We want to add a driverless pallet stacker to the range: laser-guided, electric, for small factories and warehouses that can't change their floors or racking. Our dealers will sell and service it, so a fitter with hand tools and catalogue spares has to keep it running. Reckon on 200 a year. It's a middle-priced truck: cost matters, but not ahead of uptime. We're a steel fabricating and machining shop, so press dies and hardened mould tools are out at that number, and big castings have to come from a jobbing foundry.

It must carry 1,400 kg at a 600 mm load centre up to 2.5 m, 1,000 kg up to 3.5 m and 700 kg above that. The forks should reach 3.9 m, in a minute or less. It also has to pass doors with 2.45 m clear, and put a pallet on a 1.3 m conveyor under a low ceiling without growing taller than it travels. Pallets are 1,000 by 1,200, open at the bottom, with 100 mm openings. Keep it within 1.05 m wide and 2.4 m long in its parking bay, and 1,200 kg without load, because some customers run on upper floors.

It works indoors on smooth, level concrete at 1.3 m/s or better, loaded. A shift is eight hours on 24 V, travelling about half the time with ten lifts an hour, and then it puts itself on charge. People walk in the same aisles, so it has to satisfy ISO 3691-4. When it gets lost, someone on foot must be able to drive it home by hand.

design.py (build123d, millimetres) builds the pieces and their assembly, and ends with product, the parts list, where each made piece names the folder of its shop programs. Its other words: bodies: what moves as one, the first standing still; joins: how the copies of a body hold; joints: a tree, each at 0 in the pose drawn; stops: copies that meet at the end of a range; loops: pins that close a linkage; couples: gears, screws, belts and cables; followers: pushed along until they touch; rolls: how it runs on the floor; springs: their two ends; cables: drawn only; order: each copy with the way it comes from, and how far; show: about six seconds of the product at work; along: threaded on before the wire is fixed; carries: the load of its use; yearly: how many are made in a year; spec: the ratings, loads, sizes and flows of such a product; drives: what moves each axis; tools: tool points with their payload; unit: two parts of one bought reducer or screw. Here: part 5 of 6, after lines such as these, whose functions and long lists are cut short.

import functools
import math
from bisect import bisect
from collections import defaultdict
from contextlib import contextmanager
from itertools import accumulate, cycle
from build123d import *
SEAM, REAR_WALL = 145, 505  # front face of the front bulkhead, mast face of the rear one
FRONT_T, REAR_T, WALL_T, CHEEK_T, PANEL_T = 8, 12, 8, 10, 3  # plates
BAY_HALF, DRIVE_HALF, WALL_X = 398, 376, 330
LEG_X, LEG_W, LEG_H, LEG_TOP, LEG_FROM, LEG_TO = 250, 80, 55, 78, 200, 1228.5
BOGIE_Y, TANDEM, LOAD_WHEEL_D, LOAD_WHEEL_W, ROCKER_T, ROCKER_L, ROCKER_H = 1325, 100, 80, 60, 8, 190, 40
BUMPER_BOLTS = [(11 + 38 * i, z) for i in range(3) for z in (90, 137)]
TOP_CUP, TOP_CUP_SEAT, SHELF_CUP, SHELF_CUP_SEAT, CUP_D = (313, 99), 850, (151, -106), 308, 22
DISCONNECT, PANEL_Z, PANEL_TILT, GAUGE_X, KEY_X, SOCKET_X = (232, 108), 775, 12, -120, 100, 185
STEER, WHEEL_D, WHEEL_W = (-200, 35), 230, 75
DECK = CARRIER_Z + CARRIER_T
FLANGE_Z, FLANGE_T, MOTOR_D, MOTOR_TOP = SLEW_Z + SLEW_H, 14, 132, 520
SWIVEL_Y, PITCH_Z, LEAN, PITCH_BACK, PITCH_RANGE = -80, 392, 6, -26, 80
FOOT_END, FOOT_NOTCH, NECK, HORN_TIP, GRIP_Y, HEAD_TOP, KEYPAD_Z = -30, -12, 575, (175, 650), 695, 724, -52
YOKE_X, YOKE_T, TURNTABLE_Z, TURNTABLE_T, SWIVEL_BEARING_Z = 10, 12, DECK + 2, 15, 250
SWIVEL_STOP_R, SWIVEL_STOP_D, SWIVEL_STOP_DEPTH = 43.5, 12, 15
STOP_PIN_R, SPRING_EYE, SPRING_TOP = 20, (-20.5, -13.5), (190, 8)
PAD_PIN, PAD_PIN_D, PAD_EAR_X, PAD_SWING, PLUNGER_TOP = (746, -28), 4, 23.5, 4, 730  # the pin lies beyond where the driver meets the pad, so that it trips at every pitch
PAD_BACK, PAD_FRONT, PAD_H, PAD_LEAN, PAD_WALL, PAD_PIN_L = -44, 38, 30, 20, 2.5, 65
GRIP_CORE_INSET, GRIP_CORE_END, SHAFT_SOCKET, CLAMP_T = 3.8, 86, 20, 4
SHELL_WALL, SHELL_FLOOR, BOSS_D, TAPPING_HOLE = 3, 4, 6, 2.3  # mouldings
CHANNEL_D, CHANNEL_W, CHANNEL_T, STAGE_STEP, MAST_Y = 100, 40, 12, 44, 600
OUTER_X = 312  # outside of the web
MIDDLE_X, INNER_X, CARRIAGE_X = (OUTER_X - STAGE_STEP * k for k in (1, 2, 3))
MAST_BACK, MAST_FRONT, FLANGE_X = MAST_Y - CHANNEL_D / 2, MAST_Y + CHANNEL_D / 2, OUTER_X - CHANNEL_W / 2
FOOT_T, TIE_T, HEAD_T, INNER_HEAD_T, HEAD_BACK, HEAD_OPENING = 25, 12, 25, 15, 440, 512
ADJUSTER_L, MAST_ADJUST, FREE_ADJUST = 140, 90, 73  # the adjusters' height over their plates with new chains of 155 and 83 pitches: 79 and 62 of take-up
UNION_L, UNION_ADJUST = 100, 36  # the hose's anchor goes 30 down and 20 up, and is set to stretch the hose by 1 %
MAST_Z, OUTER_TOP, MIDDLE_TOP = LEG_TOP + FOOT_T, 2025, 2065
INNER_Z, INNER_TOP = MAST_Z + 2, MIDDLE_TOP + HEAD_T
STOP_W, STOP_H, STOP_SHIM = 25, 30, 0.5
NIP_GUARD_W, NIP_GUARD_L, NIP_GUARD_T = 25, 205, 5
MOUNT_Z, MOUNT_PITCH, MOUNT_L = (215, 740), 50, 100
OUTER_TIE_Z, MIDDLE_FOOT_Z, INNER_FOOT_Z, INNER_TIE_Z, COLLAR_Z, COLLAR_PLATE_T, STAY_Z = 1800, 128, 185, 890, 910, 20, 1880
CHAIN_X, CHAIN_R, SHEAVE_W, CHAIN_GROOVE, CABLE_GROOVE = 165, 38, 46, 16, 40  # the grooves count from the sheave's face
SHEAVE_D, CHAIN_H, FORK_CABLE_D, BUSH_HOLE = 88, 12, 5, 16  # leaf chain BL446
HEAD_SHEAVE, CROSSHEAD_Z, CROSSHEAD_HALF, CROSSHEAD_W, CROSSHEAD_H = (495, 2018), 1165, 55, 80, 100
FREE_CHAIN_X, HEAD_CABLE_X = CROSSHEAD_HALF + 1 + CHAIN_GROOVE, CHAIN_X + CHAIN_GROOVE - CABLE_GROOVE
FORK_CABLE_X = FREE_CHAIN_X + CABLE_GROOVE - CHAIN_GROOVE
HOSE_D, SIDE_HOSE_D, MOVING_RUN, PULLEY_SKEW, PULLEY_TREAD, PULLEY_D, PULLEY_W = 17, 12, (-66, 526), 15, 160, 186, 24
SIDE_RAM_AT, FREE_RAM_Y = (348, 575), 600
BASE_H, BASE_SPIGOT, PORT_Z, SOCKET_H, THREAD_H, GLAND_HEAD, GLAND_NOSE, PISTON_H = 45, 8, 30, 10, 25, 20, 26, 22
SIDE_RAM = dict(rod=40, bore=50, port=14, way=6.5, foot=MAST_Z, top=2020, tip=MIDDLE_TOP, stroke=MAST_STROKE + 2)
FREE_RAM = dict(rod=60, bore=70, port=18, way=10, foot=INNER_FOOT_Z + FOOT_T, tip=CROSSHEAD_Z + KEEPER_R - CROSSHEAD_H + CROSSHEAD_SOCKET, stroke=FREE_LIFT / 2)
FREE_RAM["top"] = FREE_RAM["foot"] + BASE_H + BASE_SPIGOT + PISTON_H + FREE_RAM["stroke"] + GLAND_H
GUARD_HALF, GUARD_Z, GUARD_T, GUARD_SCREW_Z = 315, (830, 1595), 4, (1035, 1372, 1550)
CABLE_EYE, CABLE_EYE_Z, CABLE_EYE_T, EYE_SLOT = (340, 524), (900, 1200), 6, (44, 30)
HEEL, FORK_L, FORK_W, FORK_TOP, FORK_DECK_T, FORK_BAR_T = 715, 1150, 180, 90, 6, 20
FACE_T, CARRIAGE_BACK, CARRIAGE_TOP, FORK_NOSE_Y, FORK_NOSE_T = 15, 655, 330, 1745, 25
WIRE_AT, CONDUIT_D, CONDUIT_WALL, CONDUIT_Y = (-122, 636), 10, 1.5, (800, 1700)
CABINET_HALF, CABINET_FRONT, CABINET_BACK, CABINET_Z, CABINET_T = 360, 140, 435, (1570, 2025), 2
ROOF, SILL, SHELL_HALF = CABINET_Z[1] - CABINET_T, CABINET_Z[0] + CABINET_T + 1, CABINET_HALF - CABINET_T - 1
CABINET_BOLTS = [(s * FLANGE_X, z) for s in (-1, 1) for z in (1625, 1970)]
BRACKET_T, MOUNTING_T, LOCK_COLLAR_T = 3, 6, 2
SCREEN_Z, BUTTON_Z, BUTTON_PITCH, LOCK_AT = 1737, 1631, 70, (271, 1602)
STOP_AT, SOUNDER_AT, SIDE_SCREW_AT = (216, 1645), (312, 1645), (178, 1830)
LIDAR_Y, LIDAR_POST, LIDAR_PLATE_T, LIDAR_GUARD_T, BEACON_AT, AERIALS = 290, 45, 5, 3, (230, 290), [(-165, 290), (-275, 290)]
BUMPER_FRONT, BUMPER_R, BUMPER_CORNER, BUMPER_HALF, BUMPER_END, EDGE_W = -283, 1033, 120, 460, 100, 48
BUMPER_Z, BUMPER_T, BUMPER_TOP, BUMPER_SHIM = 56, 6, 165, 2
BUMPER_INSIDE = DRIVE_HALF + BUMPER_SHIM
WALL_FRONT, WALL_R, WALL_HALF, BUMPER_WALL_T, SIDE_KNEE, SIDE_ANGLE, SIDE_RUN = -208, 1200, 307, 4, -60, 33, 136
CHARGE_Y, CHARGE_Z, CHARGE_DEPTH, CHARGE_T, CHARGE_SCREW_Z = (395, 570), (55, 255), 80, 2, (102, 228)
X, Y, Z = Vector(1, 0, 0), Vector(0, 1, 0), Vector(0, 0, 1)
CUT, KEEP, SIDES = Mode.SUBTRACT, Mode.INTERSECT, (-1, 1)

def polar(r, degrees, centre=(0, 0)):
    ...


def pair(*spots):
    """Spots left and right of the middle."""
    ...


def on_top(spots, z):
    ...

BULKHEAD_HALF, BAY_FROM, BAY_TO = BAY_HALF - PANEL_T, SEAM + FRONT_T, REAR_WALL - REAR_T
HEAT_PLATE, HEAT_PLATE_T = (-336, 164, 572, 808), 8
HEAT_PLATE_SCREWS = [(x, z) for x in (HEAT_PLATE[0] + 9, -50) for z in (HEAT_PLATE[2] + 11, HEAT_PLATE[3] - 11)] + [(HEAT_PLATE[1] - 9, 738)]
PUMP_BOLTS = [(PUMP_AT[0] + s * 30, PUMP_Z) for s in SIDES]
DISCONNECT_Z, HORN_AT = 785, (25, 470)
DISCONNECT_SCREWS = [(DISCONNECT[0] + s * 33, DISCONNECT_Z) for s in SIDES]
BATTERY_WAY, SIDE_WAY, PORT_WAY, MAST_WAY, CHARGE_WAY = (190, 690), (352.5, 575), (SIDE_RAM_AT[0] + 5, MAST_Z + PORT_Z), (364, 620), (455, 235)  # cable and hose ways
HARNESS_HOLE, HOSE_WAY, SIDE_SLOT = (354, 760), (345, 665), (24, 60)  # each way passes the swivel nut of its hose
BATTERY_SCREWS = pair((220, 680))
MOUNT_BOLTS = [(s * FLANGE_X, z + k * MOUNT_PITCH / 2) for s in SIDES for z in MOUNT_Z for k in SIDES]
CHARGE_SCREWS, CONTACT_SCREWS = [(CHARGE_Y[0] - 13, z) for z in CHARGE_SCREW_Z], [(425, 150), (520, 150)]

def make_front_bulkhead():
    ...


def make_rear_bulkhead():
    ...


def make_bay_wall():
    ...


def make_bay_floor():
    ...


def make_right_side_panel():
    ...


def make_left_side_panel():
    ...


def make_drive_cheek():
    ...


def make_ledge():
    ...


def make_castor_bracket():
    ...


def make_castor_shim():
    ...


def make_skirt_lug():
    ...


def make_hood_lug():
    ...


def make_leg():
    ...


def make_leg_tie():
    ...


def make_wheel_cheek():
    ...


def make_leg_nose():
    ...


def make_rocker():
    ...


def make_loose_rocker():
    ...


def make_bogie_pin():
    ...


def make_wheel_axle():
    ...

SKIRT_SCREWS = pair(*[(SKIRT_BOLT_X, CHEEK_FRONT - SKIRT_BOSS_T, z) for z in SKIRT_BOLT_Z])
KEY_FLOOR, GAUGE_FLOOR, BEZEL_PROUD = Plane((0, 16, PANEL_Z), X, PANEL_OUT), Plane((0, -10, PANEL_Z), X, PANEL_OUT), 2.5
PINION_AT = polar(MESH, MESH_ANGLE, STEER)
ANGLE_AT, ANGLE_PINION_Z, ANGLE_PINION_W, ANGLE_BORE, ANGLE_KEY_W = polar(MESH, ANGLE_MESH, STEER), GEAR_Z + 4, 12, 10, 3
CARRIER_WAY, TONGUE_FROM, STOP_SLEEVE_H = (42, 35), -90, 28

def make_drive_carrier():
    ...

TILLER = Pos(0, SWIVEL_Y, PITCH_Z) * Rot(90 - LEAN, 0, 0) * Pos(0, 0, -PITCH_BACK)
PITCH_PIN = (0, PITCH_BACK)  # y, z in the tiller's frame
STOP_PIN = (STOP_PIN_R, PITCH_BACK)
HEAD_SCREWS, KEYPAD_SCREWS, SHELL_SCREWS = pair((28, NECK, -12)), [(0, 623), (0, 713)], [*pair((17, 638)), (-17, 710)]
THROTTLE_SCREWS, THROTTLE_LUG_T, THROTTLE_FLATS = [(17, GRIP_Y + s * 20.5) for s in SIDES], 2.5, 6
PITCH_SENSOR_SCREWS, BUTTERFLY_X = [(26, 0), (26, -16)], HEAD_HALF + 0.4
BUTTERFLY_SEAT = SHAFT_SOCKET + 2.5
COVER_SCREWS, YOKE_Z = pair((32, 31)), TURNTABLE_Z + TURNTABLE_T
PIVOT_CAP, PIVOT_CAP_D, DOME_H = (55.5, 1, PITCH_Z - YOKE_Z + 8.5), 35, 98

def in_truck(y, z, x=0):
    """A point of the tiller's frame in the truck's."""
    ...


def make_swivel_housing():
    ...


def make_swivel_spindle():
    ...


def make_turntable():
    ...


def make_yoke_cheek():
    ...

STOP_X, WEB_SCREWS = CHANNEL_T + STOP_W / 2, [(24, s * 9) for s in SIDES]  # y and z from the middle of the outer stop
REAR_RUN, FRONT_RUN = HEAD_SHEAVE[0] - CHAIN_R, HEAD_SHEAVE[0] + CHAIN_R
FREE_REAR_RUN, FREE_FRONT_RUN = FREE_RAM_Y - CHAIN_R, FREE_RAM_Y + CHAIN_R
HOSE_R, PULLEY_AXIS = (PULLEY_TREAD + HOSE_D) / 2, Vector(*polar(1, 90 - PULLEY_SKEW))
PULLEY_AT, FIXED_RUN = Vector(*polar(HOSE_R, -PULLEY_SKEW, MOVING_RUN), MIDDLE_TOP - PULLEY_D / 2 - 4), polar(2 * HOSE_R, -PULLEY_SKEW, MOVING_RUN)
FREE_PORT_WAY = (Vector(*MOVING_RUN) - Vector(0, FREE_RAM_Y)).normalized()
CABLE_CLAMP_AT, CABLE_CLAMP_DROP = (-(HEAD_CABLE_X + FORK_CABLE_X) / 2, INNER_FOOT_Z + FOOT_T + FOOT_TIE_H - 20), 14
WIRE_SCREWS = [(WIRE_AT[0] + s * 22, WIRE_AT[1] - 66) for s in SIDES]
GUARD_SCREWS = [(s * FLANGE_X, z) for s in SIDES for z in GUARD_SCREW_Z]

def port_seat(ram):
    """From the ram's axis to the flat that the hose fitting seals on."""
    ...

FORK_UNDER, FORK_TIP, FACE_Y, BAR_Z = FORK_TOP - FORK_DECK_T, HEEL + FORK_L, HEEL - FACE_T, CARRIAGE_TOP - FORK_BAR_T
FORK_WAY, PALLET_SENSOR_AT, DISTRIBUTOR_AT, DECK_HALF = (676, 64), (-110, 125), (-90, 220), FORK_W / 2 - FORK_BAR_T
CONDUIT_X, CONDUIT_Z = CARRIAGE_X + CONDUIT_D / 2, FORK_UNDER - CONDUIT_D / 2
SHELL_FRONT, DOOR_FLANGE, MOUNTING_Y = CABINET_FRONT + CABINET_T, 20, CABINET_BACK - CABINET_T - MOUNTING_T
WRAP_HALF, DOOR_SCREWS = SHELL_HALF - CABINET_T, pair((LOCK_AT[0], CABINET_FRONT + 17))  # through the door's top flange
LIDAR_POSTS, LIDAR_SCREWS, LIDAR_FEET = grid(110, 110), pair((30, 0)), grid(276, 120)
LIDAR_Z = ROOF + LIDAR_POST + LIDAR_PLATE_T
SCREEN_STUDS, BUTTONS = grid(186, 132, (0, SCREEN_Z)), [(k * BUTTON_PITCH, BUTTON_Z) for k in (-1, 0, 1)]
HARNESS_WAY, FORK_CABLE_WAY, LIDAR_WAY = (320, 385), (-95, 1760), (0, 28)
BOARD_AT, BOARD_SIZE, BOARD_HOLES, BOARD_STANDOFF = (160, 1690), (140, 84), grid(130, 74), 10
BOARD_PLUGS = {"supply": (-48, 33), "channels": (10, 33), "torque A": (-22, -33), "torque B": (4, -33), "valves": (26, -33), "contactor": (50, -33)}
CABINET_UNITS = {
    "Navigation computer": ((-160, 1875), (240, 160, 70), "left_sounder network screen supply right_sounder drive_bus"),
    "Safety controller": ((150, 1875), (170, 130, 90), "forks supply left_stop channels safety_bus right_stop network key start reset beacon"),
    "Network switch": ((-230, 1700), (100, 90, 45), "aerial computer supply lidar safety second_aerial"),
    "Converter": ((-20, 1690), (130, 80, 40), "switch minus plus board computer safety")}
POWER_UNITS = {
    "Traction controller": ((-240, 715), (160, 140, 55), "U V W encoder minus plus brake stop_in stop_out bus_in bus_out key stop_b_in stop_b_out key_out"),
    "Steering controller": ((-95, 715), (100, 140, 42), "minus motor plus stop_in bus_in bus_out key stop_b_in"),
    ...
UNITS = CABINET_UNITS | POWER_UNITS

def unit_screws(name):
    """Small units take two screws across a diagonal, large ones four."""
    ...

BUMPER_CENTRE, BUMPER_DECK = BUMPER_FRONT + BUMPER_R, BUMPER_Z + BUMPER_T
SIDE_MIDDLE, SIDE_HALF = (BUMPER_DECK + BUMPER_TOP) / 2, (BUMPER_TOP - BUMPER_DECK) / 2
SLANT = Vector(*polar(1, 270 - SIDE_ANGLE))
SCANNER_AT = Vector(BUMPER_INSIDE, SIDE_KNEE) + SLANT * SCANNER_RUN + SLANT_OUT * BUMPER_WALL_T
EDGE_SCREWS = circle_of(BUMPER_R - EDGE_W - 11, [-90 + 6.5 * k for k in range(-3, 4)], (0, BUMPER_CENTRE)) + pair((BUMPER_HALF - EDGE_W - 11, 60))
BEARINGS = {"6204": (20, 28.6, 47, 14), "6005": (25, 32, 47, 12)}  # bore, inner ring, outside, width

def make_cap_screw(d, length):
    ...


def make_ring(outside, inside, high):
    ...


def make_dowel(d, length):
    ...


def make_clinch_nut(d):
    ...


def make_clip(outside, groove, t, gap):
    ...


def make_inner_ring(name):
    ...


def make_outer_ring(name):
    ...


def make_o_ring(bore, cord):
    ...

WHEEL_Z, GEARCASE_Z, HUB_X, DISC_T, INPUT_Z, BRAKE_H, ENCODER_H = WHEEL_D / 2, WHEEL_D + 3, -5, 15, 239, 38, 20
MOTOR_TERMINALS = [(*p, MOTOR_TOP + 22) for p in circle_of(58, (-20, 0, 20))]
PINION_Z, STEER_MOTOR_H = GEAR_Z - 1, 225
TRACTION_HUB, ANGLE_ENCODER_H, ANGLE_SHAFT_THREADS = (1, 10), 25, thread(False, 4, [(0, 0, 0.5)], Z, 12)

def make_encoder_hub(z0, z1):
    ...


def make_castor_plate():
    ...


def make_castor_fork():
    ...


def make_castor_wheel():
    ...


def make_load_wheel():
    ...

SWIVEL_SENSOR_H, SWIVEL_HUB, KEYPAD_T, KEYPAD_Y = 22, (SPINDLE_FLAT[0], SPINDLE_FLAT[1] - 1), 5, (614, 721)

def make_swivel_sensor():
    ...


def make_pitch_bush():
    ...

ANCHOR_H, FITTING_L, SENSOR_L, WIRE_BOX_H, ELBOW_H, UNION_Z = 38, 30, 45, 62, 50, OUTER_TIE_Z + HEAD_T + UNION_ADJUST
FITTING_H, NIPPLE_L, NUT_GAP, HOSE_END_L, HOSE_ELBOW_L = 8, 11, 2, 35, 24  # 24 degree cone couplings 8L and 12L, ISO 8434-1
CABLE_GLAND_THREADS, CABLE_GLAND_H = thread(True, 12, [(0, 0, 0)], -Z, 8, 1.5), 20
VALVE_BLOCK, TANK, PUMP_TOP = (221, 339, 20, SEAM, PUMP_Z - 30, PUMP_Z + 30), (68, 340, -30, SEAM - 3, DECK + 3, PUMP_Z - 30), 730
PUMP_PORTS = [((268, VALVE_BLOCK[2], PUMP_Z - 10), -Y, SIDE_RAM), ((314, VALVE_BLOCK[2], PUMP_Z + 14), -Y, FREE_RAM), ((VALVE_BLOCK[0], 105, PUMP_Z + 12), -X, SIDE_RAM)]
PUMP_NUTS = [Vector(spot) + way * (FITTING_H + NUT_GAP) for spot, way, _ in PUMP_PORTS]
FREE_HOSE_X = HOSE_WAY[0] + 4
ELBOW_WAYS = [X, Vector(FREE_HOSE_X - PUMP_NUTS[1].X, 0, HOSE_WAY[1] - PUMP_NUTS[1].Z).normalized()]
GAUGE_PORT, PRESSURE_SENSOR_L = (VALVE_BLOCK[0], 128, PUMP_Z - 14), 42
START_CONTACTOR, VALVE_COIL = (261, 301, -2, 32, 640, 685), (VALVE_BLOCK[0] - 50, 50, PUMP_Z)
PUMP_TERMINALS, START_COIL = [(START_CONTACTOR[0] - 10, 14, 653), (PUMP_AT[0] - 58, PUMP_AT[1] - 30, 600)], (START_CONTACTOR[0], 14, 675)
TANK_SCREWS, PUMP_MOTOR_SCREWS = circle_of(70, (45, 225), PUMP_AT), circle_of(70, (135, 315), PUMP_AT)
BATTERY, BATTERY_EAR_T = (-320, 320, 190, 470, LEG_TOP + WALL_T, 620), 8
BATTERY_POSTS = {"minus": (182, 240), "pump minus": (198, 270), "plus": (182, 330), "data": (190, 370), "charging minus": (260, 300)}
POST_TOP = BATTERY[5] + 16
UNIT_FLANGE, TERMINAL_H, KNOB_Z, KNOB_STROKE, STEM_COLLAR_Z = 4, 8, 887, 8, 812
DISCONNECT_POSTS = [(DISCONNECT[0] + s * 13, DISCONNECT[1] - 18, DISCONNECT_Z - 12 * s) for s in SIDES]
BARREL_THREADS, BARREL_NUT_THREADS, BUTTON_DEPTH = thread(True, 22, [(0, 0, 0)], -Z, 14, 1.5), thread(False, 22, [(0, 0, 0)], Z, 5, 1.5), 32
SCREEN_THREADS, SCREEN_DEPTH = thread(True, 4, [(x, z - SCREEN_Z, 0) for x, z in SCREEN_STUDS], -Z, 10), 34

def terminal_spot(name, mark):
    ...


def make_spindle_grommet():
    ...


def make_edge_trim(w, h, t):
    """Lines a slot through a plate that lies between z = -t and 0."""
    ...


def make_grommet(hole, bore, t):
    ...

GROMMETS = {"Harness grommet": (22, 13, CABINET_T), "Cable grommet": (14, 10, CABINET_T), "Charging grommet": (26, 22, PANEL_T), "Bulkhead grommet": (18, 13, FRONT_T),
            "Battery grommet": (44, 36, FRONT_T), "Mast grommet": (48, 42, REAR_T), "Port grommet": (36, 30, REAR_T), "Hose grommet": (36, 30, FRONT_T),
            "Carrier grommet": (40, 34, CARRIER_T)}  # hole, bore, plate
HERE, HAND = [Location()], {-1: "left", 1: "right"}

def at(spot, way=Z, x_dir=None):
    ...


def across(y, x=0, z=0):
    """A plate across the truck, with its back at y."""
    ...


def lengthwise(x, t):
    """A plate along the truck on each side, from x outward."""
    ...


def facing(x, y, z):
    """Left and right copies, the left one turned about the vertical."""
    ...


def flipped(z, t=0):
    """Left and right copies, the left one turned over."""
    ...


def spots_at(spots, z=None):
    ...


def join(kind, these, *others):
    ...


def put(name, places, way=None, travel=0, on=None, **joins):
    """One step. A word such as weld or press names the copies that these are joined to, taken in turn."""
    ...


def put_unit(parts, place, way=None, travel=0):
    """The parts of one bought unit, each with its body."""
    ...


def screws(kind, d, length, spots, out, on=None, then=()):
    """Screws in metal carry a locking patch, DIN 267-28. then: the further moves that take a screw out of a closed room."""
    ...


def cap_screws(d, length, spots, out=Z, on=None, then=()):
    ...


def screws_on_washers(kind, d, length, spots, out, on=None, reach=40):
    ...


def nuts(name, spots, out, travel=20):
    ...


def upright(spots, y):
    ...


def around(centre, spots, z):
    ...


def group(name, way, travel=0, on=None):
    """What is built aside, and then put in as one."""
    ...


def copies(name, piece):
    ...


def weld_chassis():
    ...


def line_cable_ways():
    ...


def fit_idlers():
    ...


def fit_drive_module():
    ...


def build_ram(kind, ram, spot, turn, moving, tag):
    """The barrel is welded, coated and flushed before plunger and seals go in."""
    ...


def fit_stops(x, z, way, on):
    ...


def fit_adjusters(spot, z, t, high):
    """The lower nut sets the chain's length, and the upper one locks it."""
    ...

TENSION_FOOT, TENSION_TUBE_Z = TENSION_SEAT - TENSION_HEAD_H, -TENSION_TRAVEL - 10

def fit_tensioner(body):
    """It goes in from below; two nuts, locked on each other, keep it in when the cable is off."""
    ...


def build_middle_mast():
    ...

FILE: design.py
def fit_mast():
    with group("mast", [Y * 60, Z * 1000]):
        foot = put("Mast foot", [Pos(0, 0, LEG_TOP)])
        rails = put("Outer channel", facing(OUTER_X, MAST_Y, 0), Z, 20, weld=foot)
        tie = put("Outer tie", [Pos(0, 0, OUTER_TIE_Z)], -Y, 20, weld=(rails[:1], rails[1:]))
        put("Tie gusset", lengthwise(FLANGE_X - TIE_T / 2, TIE_T), -Y, 120, weld=(rails, tie))
        put("Mast mount", spots_at(pair(*[(FLANGE_X, REAR_WALL, z) for z in MOUNT_Z])), -Y, 20, weld=rails)
        put("Guard post", spots_at(pair(*[(FLANGE_X, REAR_WALL, z) for z in GUARD_SCREW_Z])), -Y, 20, weld=rails)
        put("Cabinet post", spots_at(pair(*[(x, CABINET_BACK + BRACKET_T, z) for x, z in CABINET_BOLTS if x > 0])), -Y, 20, weld=rails)
        put("Cable eye", [place for z in CABLE_EYE_Z for place in flipped(z, CABLE_EYE_T)], -Y, 20, weld=rails)
        put("Eye trim", [Pos(*p, z + CABLE_EYE_T) for z in CABLE_EYE_Z for p in pair(CABLE_EYE)], Z, 12)
        put("Ram stay", flipped(STAY_Z, TIE_T), Z, 110, weld=rails)
        for s in SIDES:
            with group(f"{HAND[s]} side ram", Z, STAY_Z - MAST_Z + 20):
                build_ram("Side ram", SIDE_RAM, (s * SIDE_RAM_AT[0], SIDE_RAM_AT[1]), -90, "middle mast", HAND[s])
        cap_screws(10, 35, on_top(pair(SIDE_RAM_AT), LEG_TOP), -Z)
        put("Hose fitting", [at(p, -Y) for p in pair(SIDE_PORT)], -Y, 15)
        put("Draw-wire encoder", [Pos(*WIRE_AT, MAST_Z)], Z, 20)
        cap_screws(5, 12, on_top(WIRE_SCREWS, MAST_Z + 4))
        fit_adjusters((CHAIN_X, REAR_RUN), OUTER_TIE_Z, HEAD_T, MAST_ADJUST)
        nuts("Union nut", [(*FIXED_RUN, OUTER_TIE_Z + HEAD_T)], Z, 5)
        put("Bulkhead union", [Pos(*FIXED_RUN, UNION_Z)], Z, UNION_L + 2)
        nuts("Union nut", [(*FIXED_RUN, OUTER_TIE_Z)], -Z, 45)
        with group("middle mast", Z, MIDDLE_TOP, "middle mast"):
            build_middle_mast()
        fit_stops(OUTER_X, OUTER_TOP - STOP_H / 2, [Z * 32, Y * 320], None)
        for s in SIDES:
            put("Nip guard", [at((s * OUTER_X, MAST_Y + WEB_SCREWS[0][0], OUTER_TOP - STOP_H / 2), s * X, Y)], s * X, 80)
            screws("ISO7380", 5, 25, [(s * (OUTER_X + NIP_GUARD_T), MAST_Y + y, OUTER_TOP - STOP_H / 2 + z) for y, z in WEB_SCREWS], s * X)
        cap_screws(12, 45, on_top(pair(SIDE_RAM_AT), INNER_TOP), on="middle mast")
        fit_tensioner("mast tensioner")
    cap_screws(16, 40, upright(MOUNT_BOLTS, BAY_TO), -Y, then=[Y * -100, Z * 1000])
    put("Mast guard", [across(REAR_WALL)], [Y * -100, Z * 100, Y * -600])
    put("Guard washer", [across(REAR_WALL - GUARD_T, x, z) for x, z in GUARD_SCREWS], -Y, 5)
    screws("ISO7380", 6, 16, upright(GUARD_SCREWS, REAR_WALL - GUARD_T - 1.6), -Y)


def fit_units(units, y, d, length):
    for name, (centre, _, _) in units.items():
        put(name, [across(y, *centre)], -Y, 10)
        cap_screws(d, length, upright(unit_screws(name), y - UNIT_FLANGE), -Y)

def fit_power():
    with group("power pack", -Y, 300):
        put_unit({"Pump valve block": None, "Pump tank": None, "Pump motor": None}, HERE[0])
        cap_screws(6, 70, on_top(TANK_SCREWS, VALVE_BLOCK[5]))
        cap_screws(6, 20, on_top(PUMP_MOTOR_SCREWS, VALVE_BLOCK[5] + 8))
        for spot, way, ram in PUMP_PORTS:
            put("Wide hose fitting" if ram is FREE_RAM else "Pump fitting", [at(spot, way)], way, 15)
        put("Pressure sensor", [at(GAUGE_PORT, -X, Z)], -X, 15)
    cap_screws(10, 25, upright(PUMP_BOLTS, BAY_FROM), Y)
    for name, spot, (_, way, _), turn in zip(("Hose elbow", "Wide hose elbow", "Hose end"), PUMP_NUTS, PUMP_PORTS, [*ELBOW_WAYS, Z]):
        put(name, [at(spot, way, turn)], way, 12)
    put("Hose end", [at(p, -Y, Z) for p in pair(SIDE_NUT)], [Y * -90, Z * 800])
    put("Wide hose end", [at(FEED_NUT, -Z)], -Z, 12)
    with group("power plate", [Y * -2, Z * 15, Y * -300]):
        put("Heat plate", [across(SEAM)])
        fit_units(POWER_UNITS, SEAM - HEAT_PLATE_T, 5, 10)
    cap_screws(6, 14, upright(HEAT_PLATE_SCREWS, SEAM - HEAT_PLATE_T), -Y)
    put_unit({"Disconnect switch": None, "Disconnect stem": "disconnect"}, HERE[0], -Y, 20)
    cap_screws(6, 14, upright(DISCONNECT_SCREWS, SEAM - 6), -Y)
    put("Horn", [across(SEAM, *HORN_AT)], -Y, 20)
    cap_screws(6, 10, [(HORN_AT[0], SEAM - 3, HORN_AT[1] + 45)], -Y)
    put("Battery", HERE, [Y * -20, Z * 800])
    cap_screws(10, 20, upright(BATTERY_SCREWS, BAY_TO - BATTERY_EAR_T), -Y, then=[Z * 300])
    put_unit({"Charging collector": None, "Charging brushes": "charging brushes"}, HERE[0], X, 10)
    cap_screws(6, 16, [(BAY_HALF + 8, *p) for p in CONTACT_SCREWS], X)
    put("Charging box", HERE, X, 90)
    screws("ISO7380", 6, 10, [(BAY_HALF + CHARGE_T, *p) for p in CHARGE_SCREWS], X)


def scanner_place(s, z):
    return at((s * SCANNER_AT.X, SCANNER_AT.Y, z), Z, (SLANT.X, s * SLANT.Y, 0))


def fit_skirt_and_bumper():
    put("Skirt", HERE, -Y, 130)
    cap_screws(8, 25, SKIRT_SCREWS, -Y)
    with group("bumper", -Y, 300):
        plate = put("Bumper plate", [Pos(0, 0, BUMPER_Z)])
        put("Bumper wall", [Pos(0, 0, BUMPER_DECK)], Z, 20, weld=plate)
        sides = put("Bumper side", flipped(SIDE_MIDDLE), Z, 110, weld=plate)
        put("Scanner roof", [scanner_place(s, BUMPER_TOP) for s in SIDES], Z, 10, weld=sides)
        for s in SIDES:
            place = scanner_place(s, SIDE_MIDDLE)
            out = Plane(place).y_dir
            put_unit({"Scanner body": None, "Scanner window": None}, place, out, 110)
            cap_screws(5, 12, [(place * Pos(u, -BUMPER_WALL_T, 0)).position for u in (-20, 20)], -out)
        put_unit({"Safety edge": None, "Safety edge rail": None}, HERE[0], -Z, 25)
        screws("ISO7380", 5, 12, on_top(EDGE_SCREWS, BUMPER_DECK), Z)
    put("Bumper shim", lengthwise(DRIVE_HALF, BUMPER_SHIM), Z, 100)
    for s in SIDES:
        screws("ISO7380", 10, 16, [(s * (BUMPER_INSIDE + BUMPER_WALL_T), *p) for p in BUMPER_BOLTS], s * X)


def panel_mount(name, place, wall, nut="Barrel nut"):
    out = Plane(place).z_dir
    put(name, [place], out, BUTTON_DEPTH + 3)
    put(nut, [place * Pos(0, 0, -wall) * Rot(180, 0, 0)], -out, BUTTON_DEPTH)


def fit_cabinet():
    lidar, under = (0, LIDAR_Y), ROOF - CABINET_T
    with group("cabinet shell", -Y, 120):
        wrap = put("Cabinet wrap", HERE)
        put("Clinch nut M5", [at(p, -Z) for p in around(lidar, LIDAR_FEET, under) + on_top(DOOR_SCREWS, under)], -Z, 5, press=wrap)
        put("Clinch nut M6", [at(p, Y) for p in upright(pair(LOCK_AT), SHELL_FRONT + CABINET_T)], Y, 5, press=wrap)
        for s, side in zip(SIDES, put("Cabinet side", lengthwise(WRAP_HALF, CABINET_T), Y, 300, weld=wrap)):
            put("Clinch nut M6", [at((s * WRAP_HALF, *SIDE_SCREW_AT), -s * X)], -s * X, 5, press=[side])
        put("Cabinet bracket", flipped((SILL + ROOF) / 2), Y, 20, weld=wrap)
    with group("control plate", [Z * 12, Y * -320]):
        put("Mounting plate", [across(MOUNTING_Y + MOUNTING_T)])
        fit_units(CABINET_UNITS, MOUNTING_Y, 4, 8)
        corners = [(BOARD_AT[0] + x, BOARD_AT[1] + z) for x, z in BOARD_HOLES]
        put("Board spacer", [across(MOUNTING_Y, *p) for p in corners], -Y, 8)
        put("Stop relay board", [across(MOUNTING_Y - BOARD_STANDOFF, *BOARD_AT)], -Y, 10)
        cap_screws(3, 6, upright(corners, MOUNTING_Y - BOARD_STANDOFF - 1.6), -Y)
    cap_screws(10, 30, upright(CABINET_BOLTS, MOUNTING_Y), -Y)
    put("Harness grommet", [at(p, -Z) for p in on_top(pair(HARNESS_WAY), SILL)], -Z, 8)
    put("Cable grommet", spots_at(around(lidar, [LIDAR_WAY], ROOF)), Z, 8)
    put("Cable grommet", [at(p, Y) for p in upright([FORK_CABLE_WAY], CABINET_BACK)], [Y * -330])
    for s in SIDES:
        put("Stop collar", [at((s * SHELL_HALF, *STOP_AT), s * X)], s * X, 5)
        panel_mount("Stop button", at((s * (SHELL_HALF + 1.5), *STOP_AT), s * X), CABINET_T + 1.5)
        panel_mount("Sounder", at((s * SHELL_HALF, *SOUNDER_AT), s * X, Y), CABINET_T)
        screws("ISO7380", 6, 10, [(s * SHELL_HALF, *SIDE_SCREW_AT)], s * X)
    put_unit({"Beacon base": None, "Beacon lens": None}, Pos(*BEACON_AT, ROOF), Z, 20)
    nuts("Barrel nut", [(*BEACON_AT, under)], -Z)
    put("Aerial", spots_at(AERIALS, ROOF), Z, 16)
    nuts("Sensor nut", on_top(AERIALS, under), -Z)
    with group("lidar", Z, 10):
        put("Lidar plate", [Pos(*lidar, ROOF + LIDAR_POST)])
        put_unit({"Lidar body": None, "Lidar window": None, "Lidar cap": None}, Pos(*lidar, LIDAR_Z), Z, 10)
        cap_screws(5, 12, around(lidar, LIDAR_SCREWS, ROOF + LIDAR_POST), -Z)
        put("Lidar spacer", spots_at(around(lidar, LIDAR_POSTS, ROOF)), -Z, 10)
        cap_screws(5, 12, around(lidar, LIDAR_POSTS, LIDAR_Z))
    cap_screws(5, 12, around(lidar, LIDAR_POSTS, under), -Z, then=[Z * -25, Y * -250])
    put("Lidar guard", [Pos(*lidar, ROOF)], Z, 175)
    screws("ISO7380", 5, 8, around(lidar, LIDAR_FEET, ROOF + LIDAR_GUARD_T), Z)
    with group("door", -Y, 70):
        put("Cabinet door", HERE)
        put_unit({"Touchscreen": None, "Touchscreen glass": None}, across(CABINET_FRONT, z=SCREEN_Z), -Y, 40)
        nuts("Nut M4", upright(SCREEN_STUDS, SHELL_FRONT), Y, 12)
        for name, spot in zip(("Key switch", "Start button", "Reset button"), BUTTONS):
            panel_mount(name, across(CABINET_FRONT, *spot), CABINET_T)
    put("Lock collar", [across(CABINET_FRONT, *p) for p in pair(LOCK_AT)], -Y, 6)
    screws("ISO7380", 6, 12, upright(pair(LOCK_AT), CABINET_FRONT - LOCK_COLLAR_T), -Y)
    screws("ISO7380", 5, 8, on_top(DOOR_SCREWS, CABINET_Z[1]), Z)


def on_panel(floor, x):
    return Location(floor) * Pos(x, 0, 0)


def fit_covers():
    with group("hood", Z, 660):
        hood = put("Hood", HERE)
        put("Key bezel", HERE, -Y, 60, glue=hood)
        put("Gauge bezel", HERE, -Y, 40, glue=hood)
        put("Top cup", [Pos(x, y, TOP_CUP_SEAT) * Rot(0, 0, math.copysign(16, x)) for x, y in pair(TOP_CUP)], Z, 40, glue=hood)
        put("Shelf cup", [Pos(x, y, SHELF_CUP_SEAT) * Rot(0, 0, math.copysign(21, -x)) for x, y in pair(SHELF_CUP)], Z, 45, glue=hood)
        panel_mount("Key switch", on_panel(KEY_FLOOR, KEY_X), 3)
        panel_mount("Service socket", on_panel(KEY_FLOOR, SOCKET_X), 3)
        panel_mount("Battery gauge", on_panel(GAUGE_FLOOR, GAUGE_X), 3, "Gauge nut")
    screws_on_washers("ISO7380", 6, 12, on_top(pair(TOP_CUP), TOP_CUP_SEAT + 3) + on_top(pair(SHELF_CUP), SHELF_CUP_SEAT + 3), Z)
    put("Disconnect knob", [Pos(*DISCONNECT, KNOB_Z)], Z, 15, "disconnect")
    put("Battery lid", [Pos(0, 0, 0.1)], Z, 80, rests=(["Front bulkhead-1"], ["Rear bulkhead-1"]))


ARM_UP, ARM_OUT = in_truck(1, 0) - in_truck(0, 0), in_truck(0, 1) - in_truck(0, 0)
SPRING_WAY = (in_truck(*SPRING_TOP) - in_truck(*SPRING_EYE)).normalized()
SIDE_PORT = (SIDE_RAM_AT[0], SIDE_RAM_AT[1] - port_seat(SIDE_RAM), MAST_Z + PORT_Z)
SIDE_NUT, FEED_NUT = (SIDE_PORT[0], SIDE_PORT[1] - FITTING_H - NUT_GAP, SIDE_PORT[2]), Vector(*FIXED_RUN, UNION_Z - UNION_L + NIPPLE_L - NUT_GAP)
FREE_PORT = Vector(0, FREE_RAM_Y, FREE_RAM["foot"] + PORT_Z) + FREE_PORT_WAY * port_seat(FREE_RAM)


def cross_pin(spot, length):
    return [at(in_truck(*spot, -length / 2), X)]


def fit_tiller_base():
    put_unit({"Pitch sensor": "tiller base", "Pitch sensor rotor": "tiller arm"}, at((YOKE_X, SWIVEL_Y, PITCH_Z), X, Y), Z, 60)
    screws("ISO10642", 3, 16, [(YOKE_X + YOKE_T, SWIVEL_Y + y, PITCH_Z + z) for y, z in PITCH_SENSOR_SCREWS], X, "tiller base")
    put_unit({"Gas spring rod": "gas spring rod", "Gas spring tube": "gas spring tube"}, at(in_truck(*SPRING_EYE), SPRING_WAY, X), -Y, 80)
    put("Spring foot pin", cross_pin(SPRING_EYE, 40), X, 45, "tiller base", press=(["Yoke cheek-1"], ["Yoke cheek-2"]))
    put("Tiller base cover", [Pos(0, SWIVEL_Y, YOKE_Z)], Z, 300, "tiller base")
    cap_screws(4, 12, around((0, SWIVEL_Y), COVER_SCREWS, YOKE_Z + 3), on="tiller base")


def tapping_screws(spots, z, travel):
    put("Tapping screw", [at(in_truck(y, z, x), -ARM_OUT) for x, y in spots], -ARM_OUT, travel, "tiller arm")


def fit_tiller():
    arm = put("Tiller arm", [TILLER], SPRING_WAY, 250, "tiller arm")
    for name, spot, length in (("Pitch pin", PITCH_PIN, 90), ("Spring top pin", SPRING_TOP, 70), ("Pitch stop pin", STOP_PIN, 80)):
        put(name, cross_pin(spot, length), X, 120, "tiller arm", press=arm)
    join("press", ["Pitch sensor rotor-1"], ["Pitch pin-1"])
    for s in SIDES:
        put("Pivot cap", [at((s * PIVOT_CAP[0], SWIVEL_Y + PIVOT_CAP[1], YOKE_Z + PIVOT_CAP[2]), s * X)], [s * X * 10, Y * -150], on="tiller base", snap=["Tiller base cover-1"])
    shell = put("Head back shell", [TILLER], ARM_UP, 20, "tiller arm")
    seat = NECK + SHELL_FLOOR + 0.28 + CLAMP_T
    put("Head clamp", [TILLER * across(seat)], [ARM_UP, ARM_OUT * 40], on="tiller arm")
    cap_screws(5, 16, [in_truck(seat, z, x) for x, _, z in HEAD_SCREWS], ARM_UP, "tiller arm", [ARM_OUT * 40])
    put_unit({"Reversing switch": "tiller arm", "Reversing plunger": "reversing plunger"}, TILLER * at((0, HEAD_TOP - 12, 0), Y), ARM_OUT, 20)
    with group("head front", ARM_OUT, 90, "tiller arm"):
        put("Head front shell", [TILLER])
        put_unit({"Throttle case": "tiller arm", "Throttle hub": "throttle"}, TILLER * at((0, GRIP_Y, 0), X, Y), -ARM_OUT, 30)
        tapping_screws(THROTTLE_SCREWS, 0, 15)
        put("Throttle shaft", [TILLER * Pos(0, GRIP_Y, 0)], X, 100, "throttle")
        for s in SIDES:
            put(f"{HAND[s].title()} butterfly", [TILLER * Pos(s * BUTTERFLY_X, GRIP_Y, 0)], s * X, 30, "throttle")
            cap_screws(3, 8, [in_truck(GRIP_Y, 0, s * (BUTTERFLY_X + BUTTERFLY_SEAT))], s * X, "throttle")
    tapping_screws(SHELL_SCREWS, -3, 65)
    put("Keypad", [TILLER], -ARM_OUT, 10, "tiller arm")
    tapping_screws(KEYPAD_SCREWS, KEYPAD_Z - KEYPAD_T, 15)
    put("Reversing pad", [TILLER], ARM_UP, 40, "reversing pad")
    put("Pad pin", cross_pin(PAD_PIN, PAD_PIN_L), X, 75, "tiller arm", press=shell)
    for s in SIDES:
        place = [TILLER * Rot(0, 90 - 90 * s, 0)]
        half = put("Grip shell A", place, s * ARM_OUT, 40, "tiller arm", glue=arm)
        put("Grip shell B", place, -s * ARM_OUT, 40, "tiller arm", glue=(half, arm))


for stage in (weld_chassis, line_cable_ways, fit_idlers, fit_drive_module, fit_mast, fit_power, fit_skirt_and_bumper, fit_cabinet, fit_tiller_base, fit_covers, fit_tiller):
    stage()


# ======== Chains, hoses and cables ========

CABLES, HEAVY, LEAD = [], 10.5, 5
RUBBER, PLUS, PHASE, SIGNAL = "black rubber", "#c0281e plastic", "#e07818 plastic", "#606468 plastic"


def cable(d, finish, *corners, bend=None):
    """Runs straight from corner to corner, and bends round each. A body's name holds for the corners after it. bend: one radius, or a radius by body."""
    body, bodies, points = "frame", [], []
    for corner in corners:
        if isinstance(corner, str):
            body = corner
        else:
            bodies.append(body)
            points.append(Vector(corner))
    ways = [(b - a).normalized() for a, b in zip(points, points[1:])]
    stations = [(bodies[0], points[0], ways[0])]
    for body, p, a, b in zip(bodies[1:], points[1:], ways, ways[1:] + ways[-1:]):
        radius = bend.get(body) if isinstance(bend, dict) else bend
        turn = math.acos(min(1, a.dot(b)))
        cut = max((radius or 3.05 * d) * math.tan(turn / 2), 2 * (turn > 1e-4))
        for spot, way in ((p - a * cut, a), (p + b * cut, b)):
            if (spot - stations[-1][1]).length > 1:
                stations.append((body, spot, way))
    stations[-1] = (bodies[-1], points[-1], ways[-1])
    CABLES.append({"d": d, "finish": finish, "through": [[body, [round(v, 2) for v in p], [round(v, 4) for v in way]] for body, p, way in stations]})


def terminal(name, mark, lane):
    """A unit's terminal, and the corner in front of it at y = lane."""
    (x, z), (_, _, depth), _ = UNITS[name]
    u, v = terminal_spot(name, mark)
    back = SEAM - HEAT_PLATE_T if name in POWER_UNITS else MOUNTING_Y
    return lead_out((x + u, back - depth - TERMINAL_H, z + v), lane)


def lead_out(spot, lane):
    return [spot, (spot[0], lane, spot[2])]


def into(name, mark, lane):
    return terminal(name, mark, lane)[::-1]


def link(d, finish, start, start_mark, end, end_mark, lane):
    cable(d, finish, *terminal(start, start_mark, lane), *into(end, end_mark, lane))


def leaving(spot, way, reach):
    return [Vector(spot), Vector(spot) + way * reach]


def over_head_sheave(x):
    top = HEAD_SHEAVE[1] + CHAIN_R
    return ["middle mast", (x, REAR_RUN, top), (x, FRONT_RUN, top), "inner mast"]


def over_crosshead(x):
    top = CROSSHEAD_Z + CHAIN_R
    return ["free ram", (x, FREE_REAR_RUN, top), (x, FREE_FRONT_RUN, top), "carriage"]


def reeve_chains():
    for s in SIDES:
        for half in (-6.5, 6.5):
            x, u = s * CHAIN_X + half, s * FREE_CHAIN_X + half
            cable(11, "blackened steel", (x, REAR_RUN, OUTER_TIE_Z + HEAD_T + MAST_ADJUST + ANCHOR_H), *over_head_sheave(x), (x, FRONT_RUN, INNER_FOOT_Z + FOOT_T + ANCHOR_H), bend=CHAIN_R)
            cable(11, "blackened steel", "inner mast", (u, FREE_REAR_RUN, COLLAR_Z + COLLAR_PLATE_T + FREE_ADJUST + ANCHOR_H), *over_crosshead(u), (u, FREE_FRONT_RUN, CARRIAGE_TOP + ANCHOR_H), bend=CHAIN_R)
    cable(1, "stainless steel", (*WIRE_AT, MAST_Z + WIRE_BOX_H), "carriage", (*WIRE_AT, BAR_Z - 12))


def lay_hoses():
    (right, free), left, (x, y, z) = [spot - Y * HOSE_ELBOW_L for spot in PUMP_NUTS[:2]], PUMP_NUTS[2] - X * HOSE_END_L, SIDE_NUT
    eye, lane, level, top, (side, high) = (CABLE_EYE[0] - 10, CABLE_EYE[1]), 112, 562, PULLEY_AT.Z + HOSE_R, (SIDE_WAY[0], HOSE_WAY[1])
    cable(SIDE_HOSE_D, RUBBER, right + X * HOSE_END_L, (side, right.Y, right.Z), (side, 50, right.Z), (side, lane, level), (side, 380, level), (x, 380, z), (x, y - HOSE_END_L, z), bend=40)
    cable(SIDE_HOSE_D, RUBBER, left, (60, left.Y, left.Z), (0, lane, level), (-side, lane, level), (-side, 380, level), (-x, 380, z), (-x, y - HOSE_END_L, z), bend=40)
    cable(HOSE_D, RUBBER, free + ELBOW_WAYS[1] * HOSE_END_L, (FREE_HOSE_X, free.Y, high), (FREE_HOSE_X, 220, high), (358, 340, 606), (358, eye[1], 606), (*eye, 860), (*eye, 1555),
          (eye[0], FIXED_RUN[1], 1672), (*FIXED_RUN, 1672), FEED_NUT - Z * HOSE_END_L, bend=60)
    cable(HOSE_D, RUBBER, (*FIXED_RUN, UNION_Z + FITTING_L), "middle mast", (*FIXED_RUN, top), (*MOVING_RUN, top), "inner mast", (*MOVING_RUN, FREE_PORT.Z + ELBOW_H), bend=HOSE_R)


def from_battery(post, rise, lane):
    """Through the bulkhead, rise above the middle of its grommet."""
    (x, y), z = BATTERY_POSTS[post], BATTERY_WAY[1] + rise
    return [(x, y, POST_TOP), (x, y, z), (x, lane, z)]


def to_collector(side):
    y, z, x = CHARGE_WAY[0] + 5.5 * side, CHARGE_WAY[1], BAY_HALF + 34
    return [(382, 300 + 12 * side, 680), (382, y - 100, 520), (372, y, 400), (372, y, z), (x, y, z), (x, y, CONTACT_SCREWS[0][1] + 14)]


def wire_power():
    (out, supply), (pump_plus, pump_minus), (x, z) = DISCONNECT_POSTS, PUMP_TERMINALS, BATTERY_WAY
    cable(HEAVY, PLUS, *from_battery("plus", 8, 62), *lead_out(supply, 56)[::-1])
    cable(HEAVY, PLUS, *lead_out(out, 57), *into("Main fuses", "in", 63))
    cable(HEAVY, PLUS, *terminal("Main fuses", "drives", 57), *into("Main contactor", "in", 29))
    link(HEAVY, PLUS, "Main contactor", "out", "Drive fuses", "in", 39)
    link(HEAVY, PLUS, "Drive fuses", "traction", "Traction controller", "plus", 40)
    cable(HEAVY, PLUS, *terminal("Drive fuses", "pump", pump_plus[1]), *leaving(pump_plus, -X, 60)[::-1])
    link(LEAD, PLUS, "Drive fuses", "steering", "Steering controller", "plus", 60)
    cable(HEAVY, RUBBER, *from_battery("minus", -8, 40), *into("Minus bar", "battery", 53))
    link(HEAVY, RUBBER, "Minus bar", "traction", "Traction controller", "minus", -10)
    link(LEAD, RUBBER, "Minus bar", "steering", "Steering controller", "minus", 56)
    cable(HEAVY, RUBBER, *from_battery("pump minus", -8, 110), *leaving(pump_minus, -X, 52)[::-1])
    cable(9.5, PLUS, *terminal("Main fuses", "charging", 74), *into("Charging contactor", "in", 21))
    cable(9.5, PLUS, *terminal("Charging contactor", "out", 29), (x + 8, 16, z + 8), (x + 8, 205, z + 8), *to_collector(-1))
    cable(9.5, RUBBER, *[(*BATTERY_POSTS["charging minus"], h) for h in (POST_TOP, 680)], *to_collector(1))
    for k, (x, y, z) in enumerate(MOTOR_TERMINALS):
        start, corner = terminal("Traction controller", "UVW"[k], 5 + 20 * k)
        cable(9, PHASE, start, corner, (*corner[:2], 598), "drive unit", (STEER[0] + x, STEER[1] + y, 598), (STEER[0] + x, STEER[1] + y, z))
    cable(LEAD, SIGNAL, *terminal("Traction controller", "encoder", STEER[1]), "drive unit", *leaving((*STEER, MOTOR_TOP + BRAKE_H + ENCODER_H), Z, 35)[::-1])
    cable(LEAD, SIGNAL, *terminal("Input module", "speed", 68), (-100, 30, 620), "drive unit", *leaving((*polar(13, 270, STEER), MOTOR_TOP + BRAKE_H + ENCODER_H), Z, 65)[::-1])
    cable(LEAD, SIGNAL, *terminal("Input module", "angle", 18), *leaving((*ANGLE_AT, DECK + ANGLE_ENCODER_H), Z, 150)[::-1])
    cable(LEAD, SIGNAL, *terminal("Traction controller", "brake", -5), (STEER[0] - 50, -5, 640), "drive unit", *leaving((*polar(36, 120, STEER), MOTOR_TOP + BRAKE_H), Z, 50)[::-1])
    start, corner = terminal("Steering controller", "motor", 51)
    cable(8, PHASE, start, corner, *leaving((*PINION_AT, DECK + STEER_MOTOR_H), Z, 35)[::-1])
    link(LEAD, SIGNAL, "Traction controller", "stop_out", "Steering controller", "stop_in", 36)
    link(LEAD, SIGNAL, "Traction controller", "stop_b_out", "Steering controller", "stop_b_in", 46)
    cable(LEAD, PLUS, *terminal("Main fuses", "key", 78), (90, 46, 835), *into("Traction controller", "key", 52))
    link(LEAD, PLUS, "Traction controller", "key_out", "Steering controller", "key", 56)
    cable(4, SIGNAL, *terminal("Main contactor", "mirror", 56), *into("Input module", "mirror", 84))
    link(LEAD, SIGNAL, "Traction controller", "bus_out", "Steering controller", "bus_in", 47)
    link(LEAD, SIGNAL, "Steering controller", "bus_out", "Input module", "drive_bus", 70)
    link(LEAD, PLUS, "Main fuses", "module", "Input module", "plus", 52)
    link(LEAD, RUBBER, "Minus bar", "module", "Input module", "minus", 45)
    link(4, SIGNAL, "Input module", "charging", "Charging contactor", "coil", 55)
    cable(LEAD, SIGNAL, *from_battery("data", 0, 36), *into("Input module", "battery", 28))
    cable(4, SIGNAL, *leaving(START_COIL, -X, 20), *into("Input module", "start", 84))


def below_deck(mark, u, v, z):
    """From the input module down through the drive carrier."""
    x, y = CARRIER_WAY[0] + u, CARRIER_WAY[1] + v
    return [*terminal("Input module", mark, y), (x, y, 545), (x, y, z)]


def wire_truck():
    arm = [in_truck(y, z, x) for x, y, z in ((-2, 0, -41), (-2, 26, -40), (12, 54, -11), (17, 95, -2), (17, 205, -2), (12, 300, 10), (10, 470, 10), (0, 545, 0), (0, 654, 0), (0, 654, KEYPAD_Z))]
    low = SWIVEL_BEARING_Z - 55
    cable(LEAD, SIGNAL, *below_deck("tiller", -9, -5, low), (-1.7, SWIVEL_Y, low), "tiller base", (-1.7, SWIVEL_Y, YOKE_Z + 2), (-2, SWIVEL_Y + 15, YOKE_Z + 14), "tiller arm", *arm)
    cable(3, SIGNAL, *below_deck("pitch", -3, -11, low + 8), (2.7, SWIVEL_Y, low + 8), "tiller base", (2.7, SWIVEL_Y, YOKE_Z + 9), *leaving((YOKE_X - 3.5, SWIVEL_Y + 25, PITCH_Z - 22), -Z, 14)[::-1])
    cable(3, SIGNAL, "tiller arm", in_truck(GRIP_Y - 15, 0, 7), in_truck(664, 0, 7), in_truck(664, KEYPAD_Z, 7))
    for x, finish in ((-2.5, PLUS), (-5, RUBBER)):
        cable(1.6, finish, "tiller arm", *[in_truck(y, z, x) for y, z in ((HEAD_TOP - 12, 0), (704, -3), (696, -14), (696, KEYPAD_Z))])
    z = SWIVEL_BEARING_Z - SWIVEL_SENSOR_H / 2
    cable(LEAD, SIGNAL, *below_deck("swivel", 5, -11, z), (*polar(33, 68, (0, SWIVEL_Y)), z))
    for s in SIDES:
        place = scanner_place(s, SIDE_MIDDLE)
        cable(6, SIGNAL, *below_deck(f"{HAND[s]}_scanner", 10 * s, 4, 85), (s * 100, -150, 85), (s * 270, -150, 88), (place * Pos(0, -28, 0)).position, place.position)
    cable(LEAD, SIGNAL, *below_deck("edge", 0, 10, 39), (CARRIER_WAY[0], BUMPER_FRONT + EDGE_W + 1, 39))
    for floor, x, depth, mark, lane in ((GAUGE_FLOOR, GAUGE_X, 40, "gauge", 84), (KEY_FLOOR, KEY_X, BUTTON_DEPTH, "key", 71), (KEY_FLOOR, SOCKET_X, BUTTON_DEPTH, "socket", 78)):
        cable(4, SIGNAL, *leaving(floor.from_local_coords((x, 0, -depth)), -floor.z_dir, 22), *into("Input module", mark, lane))
    cable(4, SIGNAL, *lead_out((HORN_AT[0], SEAM - 28, HORN_AT[1]), 80), *into("Input module", "horn", 80))
    cable(LEAD, SIGNAL, *leaving(VALVE_COIL, -X, 22), *into("Input module", "valve", 81))
    cable(LEAD, SIGNAL, *leaving(Vector(GAUGE_PORT) - X * PRESSURE_SENSOR_L, -X, 25), (150, 76, 525), *into("Input module", "pressure", 78))
    x, y, z = WIRE_AT[0] + 45, WIRE_AT[1] - 22, MAST_Z + 30
    cable(LEAD, SIGNAL, (x, y, z), (x + 22, y, z), (x + 22, 570, 110), (x + 22, 538, 110), (-361, 538, 110), (-361, 510, 126), (-361, 400, 126), (-361, 400, 560), (-353, 300, 585),
          (-353, 122, 585), (-60, 122, 585), (-60, 81, 612), *into("Input module", "draw_wire", 81))

def harness(s, k, lane):
    """Lead k of up to four that run up the mast as one bundle; it keeps its place in the bundle through every bend."""
    (x, z), (u, v), eye = HARNESS_HOLE, HARNESS_WAY, (CABLE_EYE[0] + 11, CABLE_EYE[1])
    middle = [(x, lane, z), (x, 280, z), (374, 400, 618), (374, eye[1], 618), (*eye, 860), (*eye, 1500), (u, v, 1530), (u, v, 1615), (230, 335, 1615)]
    points = [Vector(s * p[0], *p[1:]) for p in middle]
    ways = [(b - a).normalized() for a, b in zip(points, points[1:])]
    across_x, across_z = polar(3.6, 45 + 90 * k)
    shift = Vector(across_x, 0, across_z)
    corners = [points[0] + shift]
    for p, a, b in zip(points[1:], ways, ways[1:] + ways[-1:]):
        shift -= a * (shift.dot(a + b) / a.dot(a + b))
        corners.append(p + shift)
        shift -= b * shift.dot(b)
    return corners


def board_plug(name, lane):
    u, v = BOARD_PLUGS[name]
    return lead_out((BOARD_AT[0] + u, MOUNTING_Y - BOARD_STANDOFF - 10, BOARD_AT[1] + v), lane)[::-1]


def wire_mast():
    """Supply and both buses go up the right side. The left harness has only the four switched outputs of the stop circuit, each in its own earthed screen, and no standing supply."""
    cable(LEAD, PLUS, *terminal("Main fuses", "cabinet", 85), (200, 71, 755), *harness(1, 0, 62), *into("Converter", "plus", 318))
    cable(LEAD, RUBBER, *terminal("Minus bar", "cabinet", -15), (190, 37, 735), *harness(1, 1, 76), *into("Converter", "minus", 362))
    cable(LEAD, SIGNAL, *terminal("Input module", "safety_bus", 78), (140, 74, 660), (200, 80, 742), *harness(1, 2, 76), *into("Safety controller", "safety_bus", 312))
    cable(LEAD, SIGNAL, *terminal("Traction controller", "bus_in", 47), (190, 21, 742), *harness(1, 3, 76), *into("Navigation computer", "drive_bus", 318))
    leads = (("torque A", terminal("Traction controller", "stop_in", 42), 108, 340), ("torque B", terminal("Traction controller", "stop_b_in", 44), 100, 350),
             ("valves", [*terminal("Input module", "stop_in", 70), (-60, 74, 690)], 56, 372), ("contactor", [*terminal("Main contactor", "coil", 60), (-130, 22, 690), (-325, 66, 790)], 102, 384))
    for k, (plug, start, lane, reach) in enumerate(leads):
        cable(LEAD, PLUS, *start, *harness(-1, k, lane), *board_plug(plug, reach))


def wire_cabinet():
    link(LEAD, PLUS, "Converter", "switch", "Network switch", "supply", 358)
    link(LEAD, PLUS, "Converter", "computer", "Navigation computer", "supply", 333)
    link(LEAD, PLUS, "Converter", "safety", "Safety controller", "supply", 313)
    cable(LEAD, PLUS, *terminal("Converter", "board", 360), *board_plug("supply", 385))
    cable(LEAD, SIGNAL, *terminal("Safety controller", "channels", 305), *board_plug("channels", 305))
    link(LEAD, SIGNAL, "Network switch", "computer", "Navigation computer", "network", 313)
    link(LEAD, SIGNAL, "Network switch", "safety", "Safety controller", "network", 313)
    cable(6, SIGNAL, *leaving((LIDAR_WAY[0], LIDAR_Y + LIDAR_WAY[1], LIDAR_Z), -Z, 110), *into("Network switch", "lidar", 330))
    for spot, mark, lane in zip(AERIALS, ("second_aerial", "aerial"), (345, 335)):
        cable(4, RUBBER, *leaving((*spot, ROOF - 14), -Z, 40), *into("Network switch", mark, lane))
    cable(LEAD, SIGNAL, *leaving((*BEACON_AT, ROOF - 16), -Z, 40), *into("Safety controller", "beacon", 310))
    cable(6, SIGNAL, *lead_out((0, CABINET_FRONT + SCREEN_DEPTH, SCREEN_Z), 230), *into("Navigation computer", "screen", 325))
    for mark, (u, v) in zip(("key", "start", "reset"), BUTTONS):
        cable(4, SIGNAL, *lead_out((u, CABINET_FRONT + BUTTON_DEPTH, v), 215), *into("Safety controller", mark, 310))
    for s in SIDES:
        cable(LEAD, SIGNAL, *leaving((s * (SHELL_HALF + 1.5 - BUTTON_DEPTH), *STOP_AT), -s * X, 40), *into("Safety controller", f"{HAND[s]}_stop", 310))
        cable(4, SIGNAL, *leaving((s * (SHELL_HALF - BUTTON_DEPTH), *SOUNDER_AT), -s * X, 30), *into("Navigation computer", f"{HAND[s]}_sounder", 306))


def wire_forks():
    """The fork cable is gripped on the inner foot tie and in the carriage's top bar. Each of its two reeved runs starts at a sprung tensioner, with a slack loop below."""
    (x, z), h, u, (box_x, box_z), (way_y, way_z), low = FORK_CABLE_WAY, -HEAD_CABLE_X, -FORK_CABLE_X, DISTRIBUTOR_AT, FORK_WAY, CABLE_CLAMP_AT[1]
    socket_y, eye_z, loop = FACE_Y - 34, FORK_UNDER - FORK_NOSE_T / 2, TENSION_FOOT - CABLE_GLAND_H - 40
    cable(FORK_CABLE_D, RUBBER, *terminal("Safety controller", "forks", 282), (x, 360, z), (x, REAR_RUN, z), (x, REAR_RUN, OUTER_TIE_Z + loop), "mast tensioner", (h, REAR_RUN, OUTER_TIE_Z + loop),
          *over_head_sheave(h), (h, FRONT_RUN, low), (u, FRONT_RUN, low), (u, FRONT_RUN, low + 60), (u, FREE_REAR_RUN, COLLAR_Z + loop - 90), (h, MAST_Y, COLLAR_Z + loop - 45),
          "free tensioner", (u, FREE_REAR_RUN, COLLAR_Z + loop), *over_crosshead(u), (u, FREE_FRONT_RUN, box_z), (u, socket_y, box_z), bend={"middle mast": CHAIN_R, "free ram": CHAIN_R})
    for s in SIDES:
        out, lane = s * (CARRIAGE_X + 22), s * CONDUIT_X
        cable(FORK_CABLE_D, SIGNAL, "carriage", (box_x + s * 31, way_y, box_z - 10), (s * 140, way_y, box_z - 10), (s * 140, way_y, way_z), (out, way_y, way_z), (out, way_y + 45, way_z),
              (lane, CONDUIT_Y[0] - 20, CONDUIT_Z), (lane, CONDUIT_Y[1] + 25, CONDUIT_Z), (s * LEG_X, FORK_NOSE_Y + 35, eye_z), (s * LEG_X, FORK_TIP - 1 - SENSOR_L, eye_z))
    cable(4, SIGNAL, "carriage", *lead_out((PALLET_SENSOR_AT[0], HEEL - 1 - SENSOR_L, PALLET_SENSOR_AT[1]), 650), *lead_out((box_x - 18, socket_y, box_z - 10), 650)[::-1])


for stage in (reeve_chains, lay_hoses, wire_power, wire_truck, wire_mast, wire_cabinet, wire_forks):
    stage()


if __name__ == "__main__":
    assembly = Compound(children=[
        *copies("Rear bulkhead", make_rear_bulkhead()),  # Rear bulkhead
        *copies("Leg", make_leg()),  # Leg
        *copies("Leg tie", make_leg_tie()),  # Leg tie
        *copies("Bay floor", make_bay_floor()),  # Bay floor
        *copies("Bay wall", make_bay_wall()),  # Bay wall
        *copies("Front bulkhead", make_front_bulkhead()),  # Front bulkhead
        *copies("Left side panel", make_left_side_panel()),  # Left side panel
        *copies("Right side panel", make_right_side_panel()),  # Right side panel
        *copies("Clinch nut M6", make_clinch_nut(6)),  # Clinch nut M6
        *copies("Drive cheek", make_drive_cheek()),  # Drive cheek
        *copies("Ledge", make_ledge()),  # Ledge
        *copies("Castor bracket", make_castor_bracket()),  # Castor bracket
        *copies("Skirt lug", make_skirt_lug()),  # Skirt lug
        *copies("Hood lug", make_hood_lug()),  # Hood lug
        *copies("Wheel cheek", make_wheel_cheek()),  # Wheel cheek
        *copies("Leg nose", make_leg_nose()),  # Leg nose
        *copies("Battery grommet", make_grommet(*GROMMETS["Battery grommet"])),  # Battery grommet
        *copies("Hose grommet", make_grommet(*GROMMETS["Hose grommet"])),  # Hose grommet
        *copies("Bulkhead grommet", make_grommet(*GROMMETS["Bulkhead grommet"])),  # Bulkhead grommet
        *copies("Slot trim", make_edge_trim(*SIDE_SLOT, FRONT_T)),  # Slot trim
        *copies("Mast grommet", make_grommet(*GROMMETS["Mast grommet"])),  # Mast grommet
        *copies("Port grommet", make_grommet(*GROMMETS["Port grommet"])),  # Port grommet
        *copies("Charging grommet", make_grommet(*GROMMETS["Charging grommet"])),  # Charging grommet
        *copies("Rocker", make_rocker()),  # Rocker
        *copies("Loose rocker", make_loose_rocker()),  # Loose rocker
        *copies("Wheel axle", make_wheel_axle()),  # Wheel axle
        *copies("Wheel shim", make_ring(28, 20, 1.5)),  # Wheel shim
        *copies("Load wheel", make_load_wheel()),  # Load wheel
        *copies("Wheel sleeve", make_ring(28, 20, LOAD_WHEEL_W - 2 * BEARINGS["6204"][3])),  # Wheel sleeve
        *copies("Wheel bearing inner ring", make_inner_ring("6204")),  # Wheel bearing inner ring
        *copies("Wheel bearing outer ring", make_outer_ring("6204")),  # Wheel bearing outer ring
        *copies("Bogie pin", make_bogie_pin()),  # Bogie pin
        *copies("Bogie clip", make_clip(23, 12, 1.3, 10)),  # Bogie clip
        *copies("Castor shim", make_castor_shim()),  # Castor shim
        *copies("Castor plate", make_castor_plate()),  # Castor plate
        *copies("Castor fork", make_castor_fork()),  # Castor fork
        *copies("Castor wheel", make_castor_wheel()),  # Castor wheel
        *copies("Cap screw M10x35", make_cap_screw(10, 35)),  # Cap screw M10x35
        *copies("Drive carrier", make_drive_carrier()),  # Drive carrier
        *copies("Swivel stop pin", make_dowel(SWIVEL_STOP_D, 30)),  # Swivel stop pin
        *copies("Carrier grommet", make_grommet(*GROMMETS["Carrier grommet"])),  # Carrier grommet
        *copies("Swivel housing", make_swivel_housing()),  # Swivel housing
        *copies("Swivel bearing inner ring", make_inner_ring("6005")),  # Swivel bearing inner ring
        *copies("Swivel bearing outer ring", make_outer_ring("6005")),  # Swivel bearing outer ring
        *copies("Cap screw M6x20", make_cap_screw(6, 20)),  # Cap screw M6x20
        *copies("Turntable", make_turntable()),  # Turntable
        *copies("Swivel spindle", make_swivel_spindle()),  # Swivel spindle
        *copies("Yoke cheek", make_yoke_cheek()),  # Yoke cheek
        *copies("Pitch bush", make_pitch_bush()),  # Pitch bush
        *copies("Swivel O-ring", make_o_ring(42, 2.5)),  # Swivel O-ring
        *copies("Circlip", make_clip(31, 23.9, 1.2, 3)),  # Circlip
        *copies("Spindle grommet", make_spindle_grommet()),  # Spindle grommet
        *copies("Swivel sensor", make_swivel_sensor()),  # Swivel sensor
        *copies("Swivel sensor hub", make_encoder_hub(*SWIVEL_HUB)),  # Swivel sensor hub
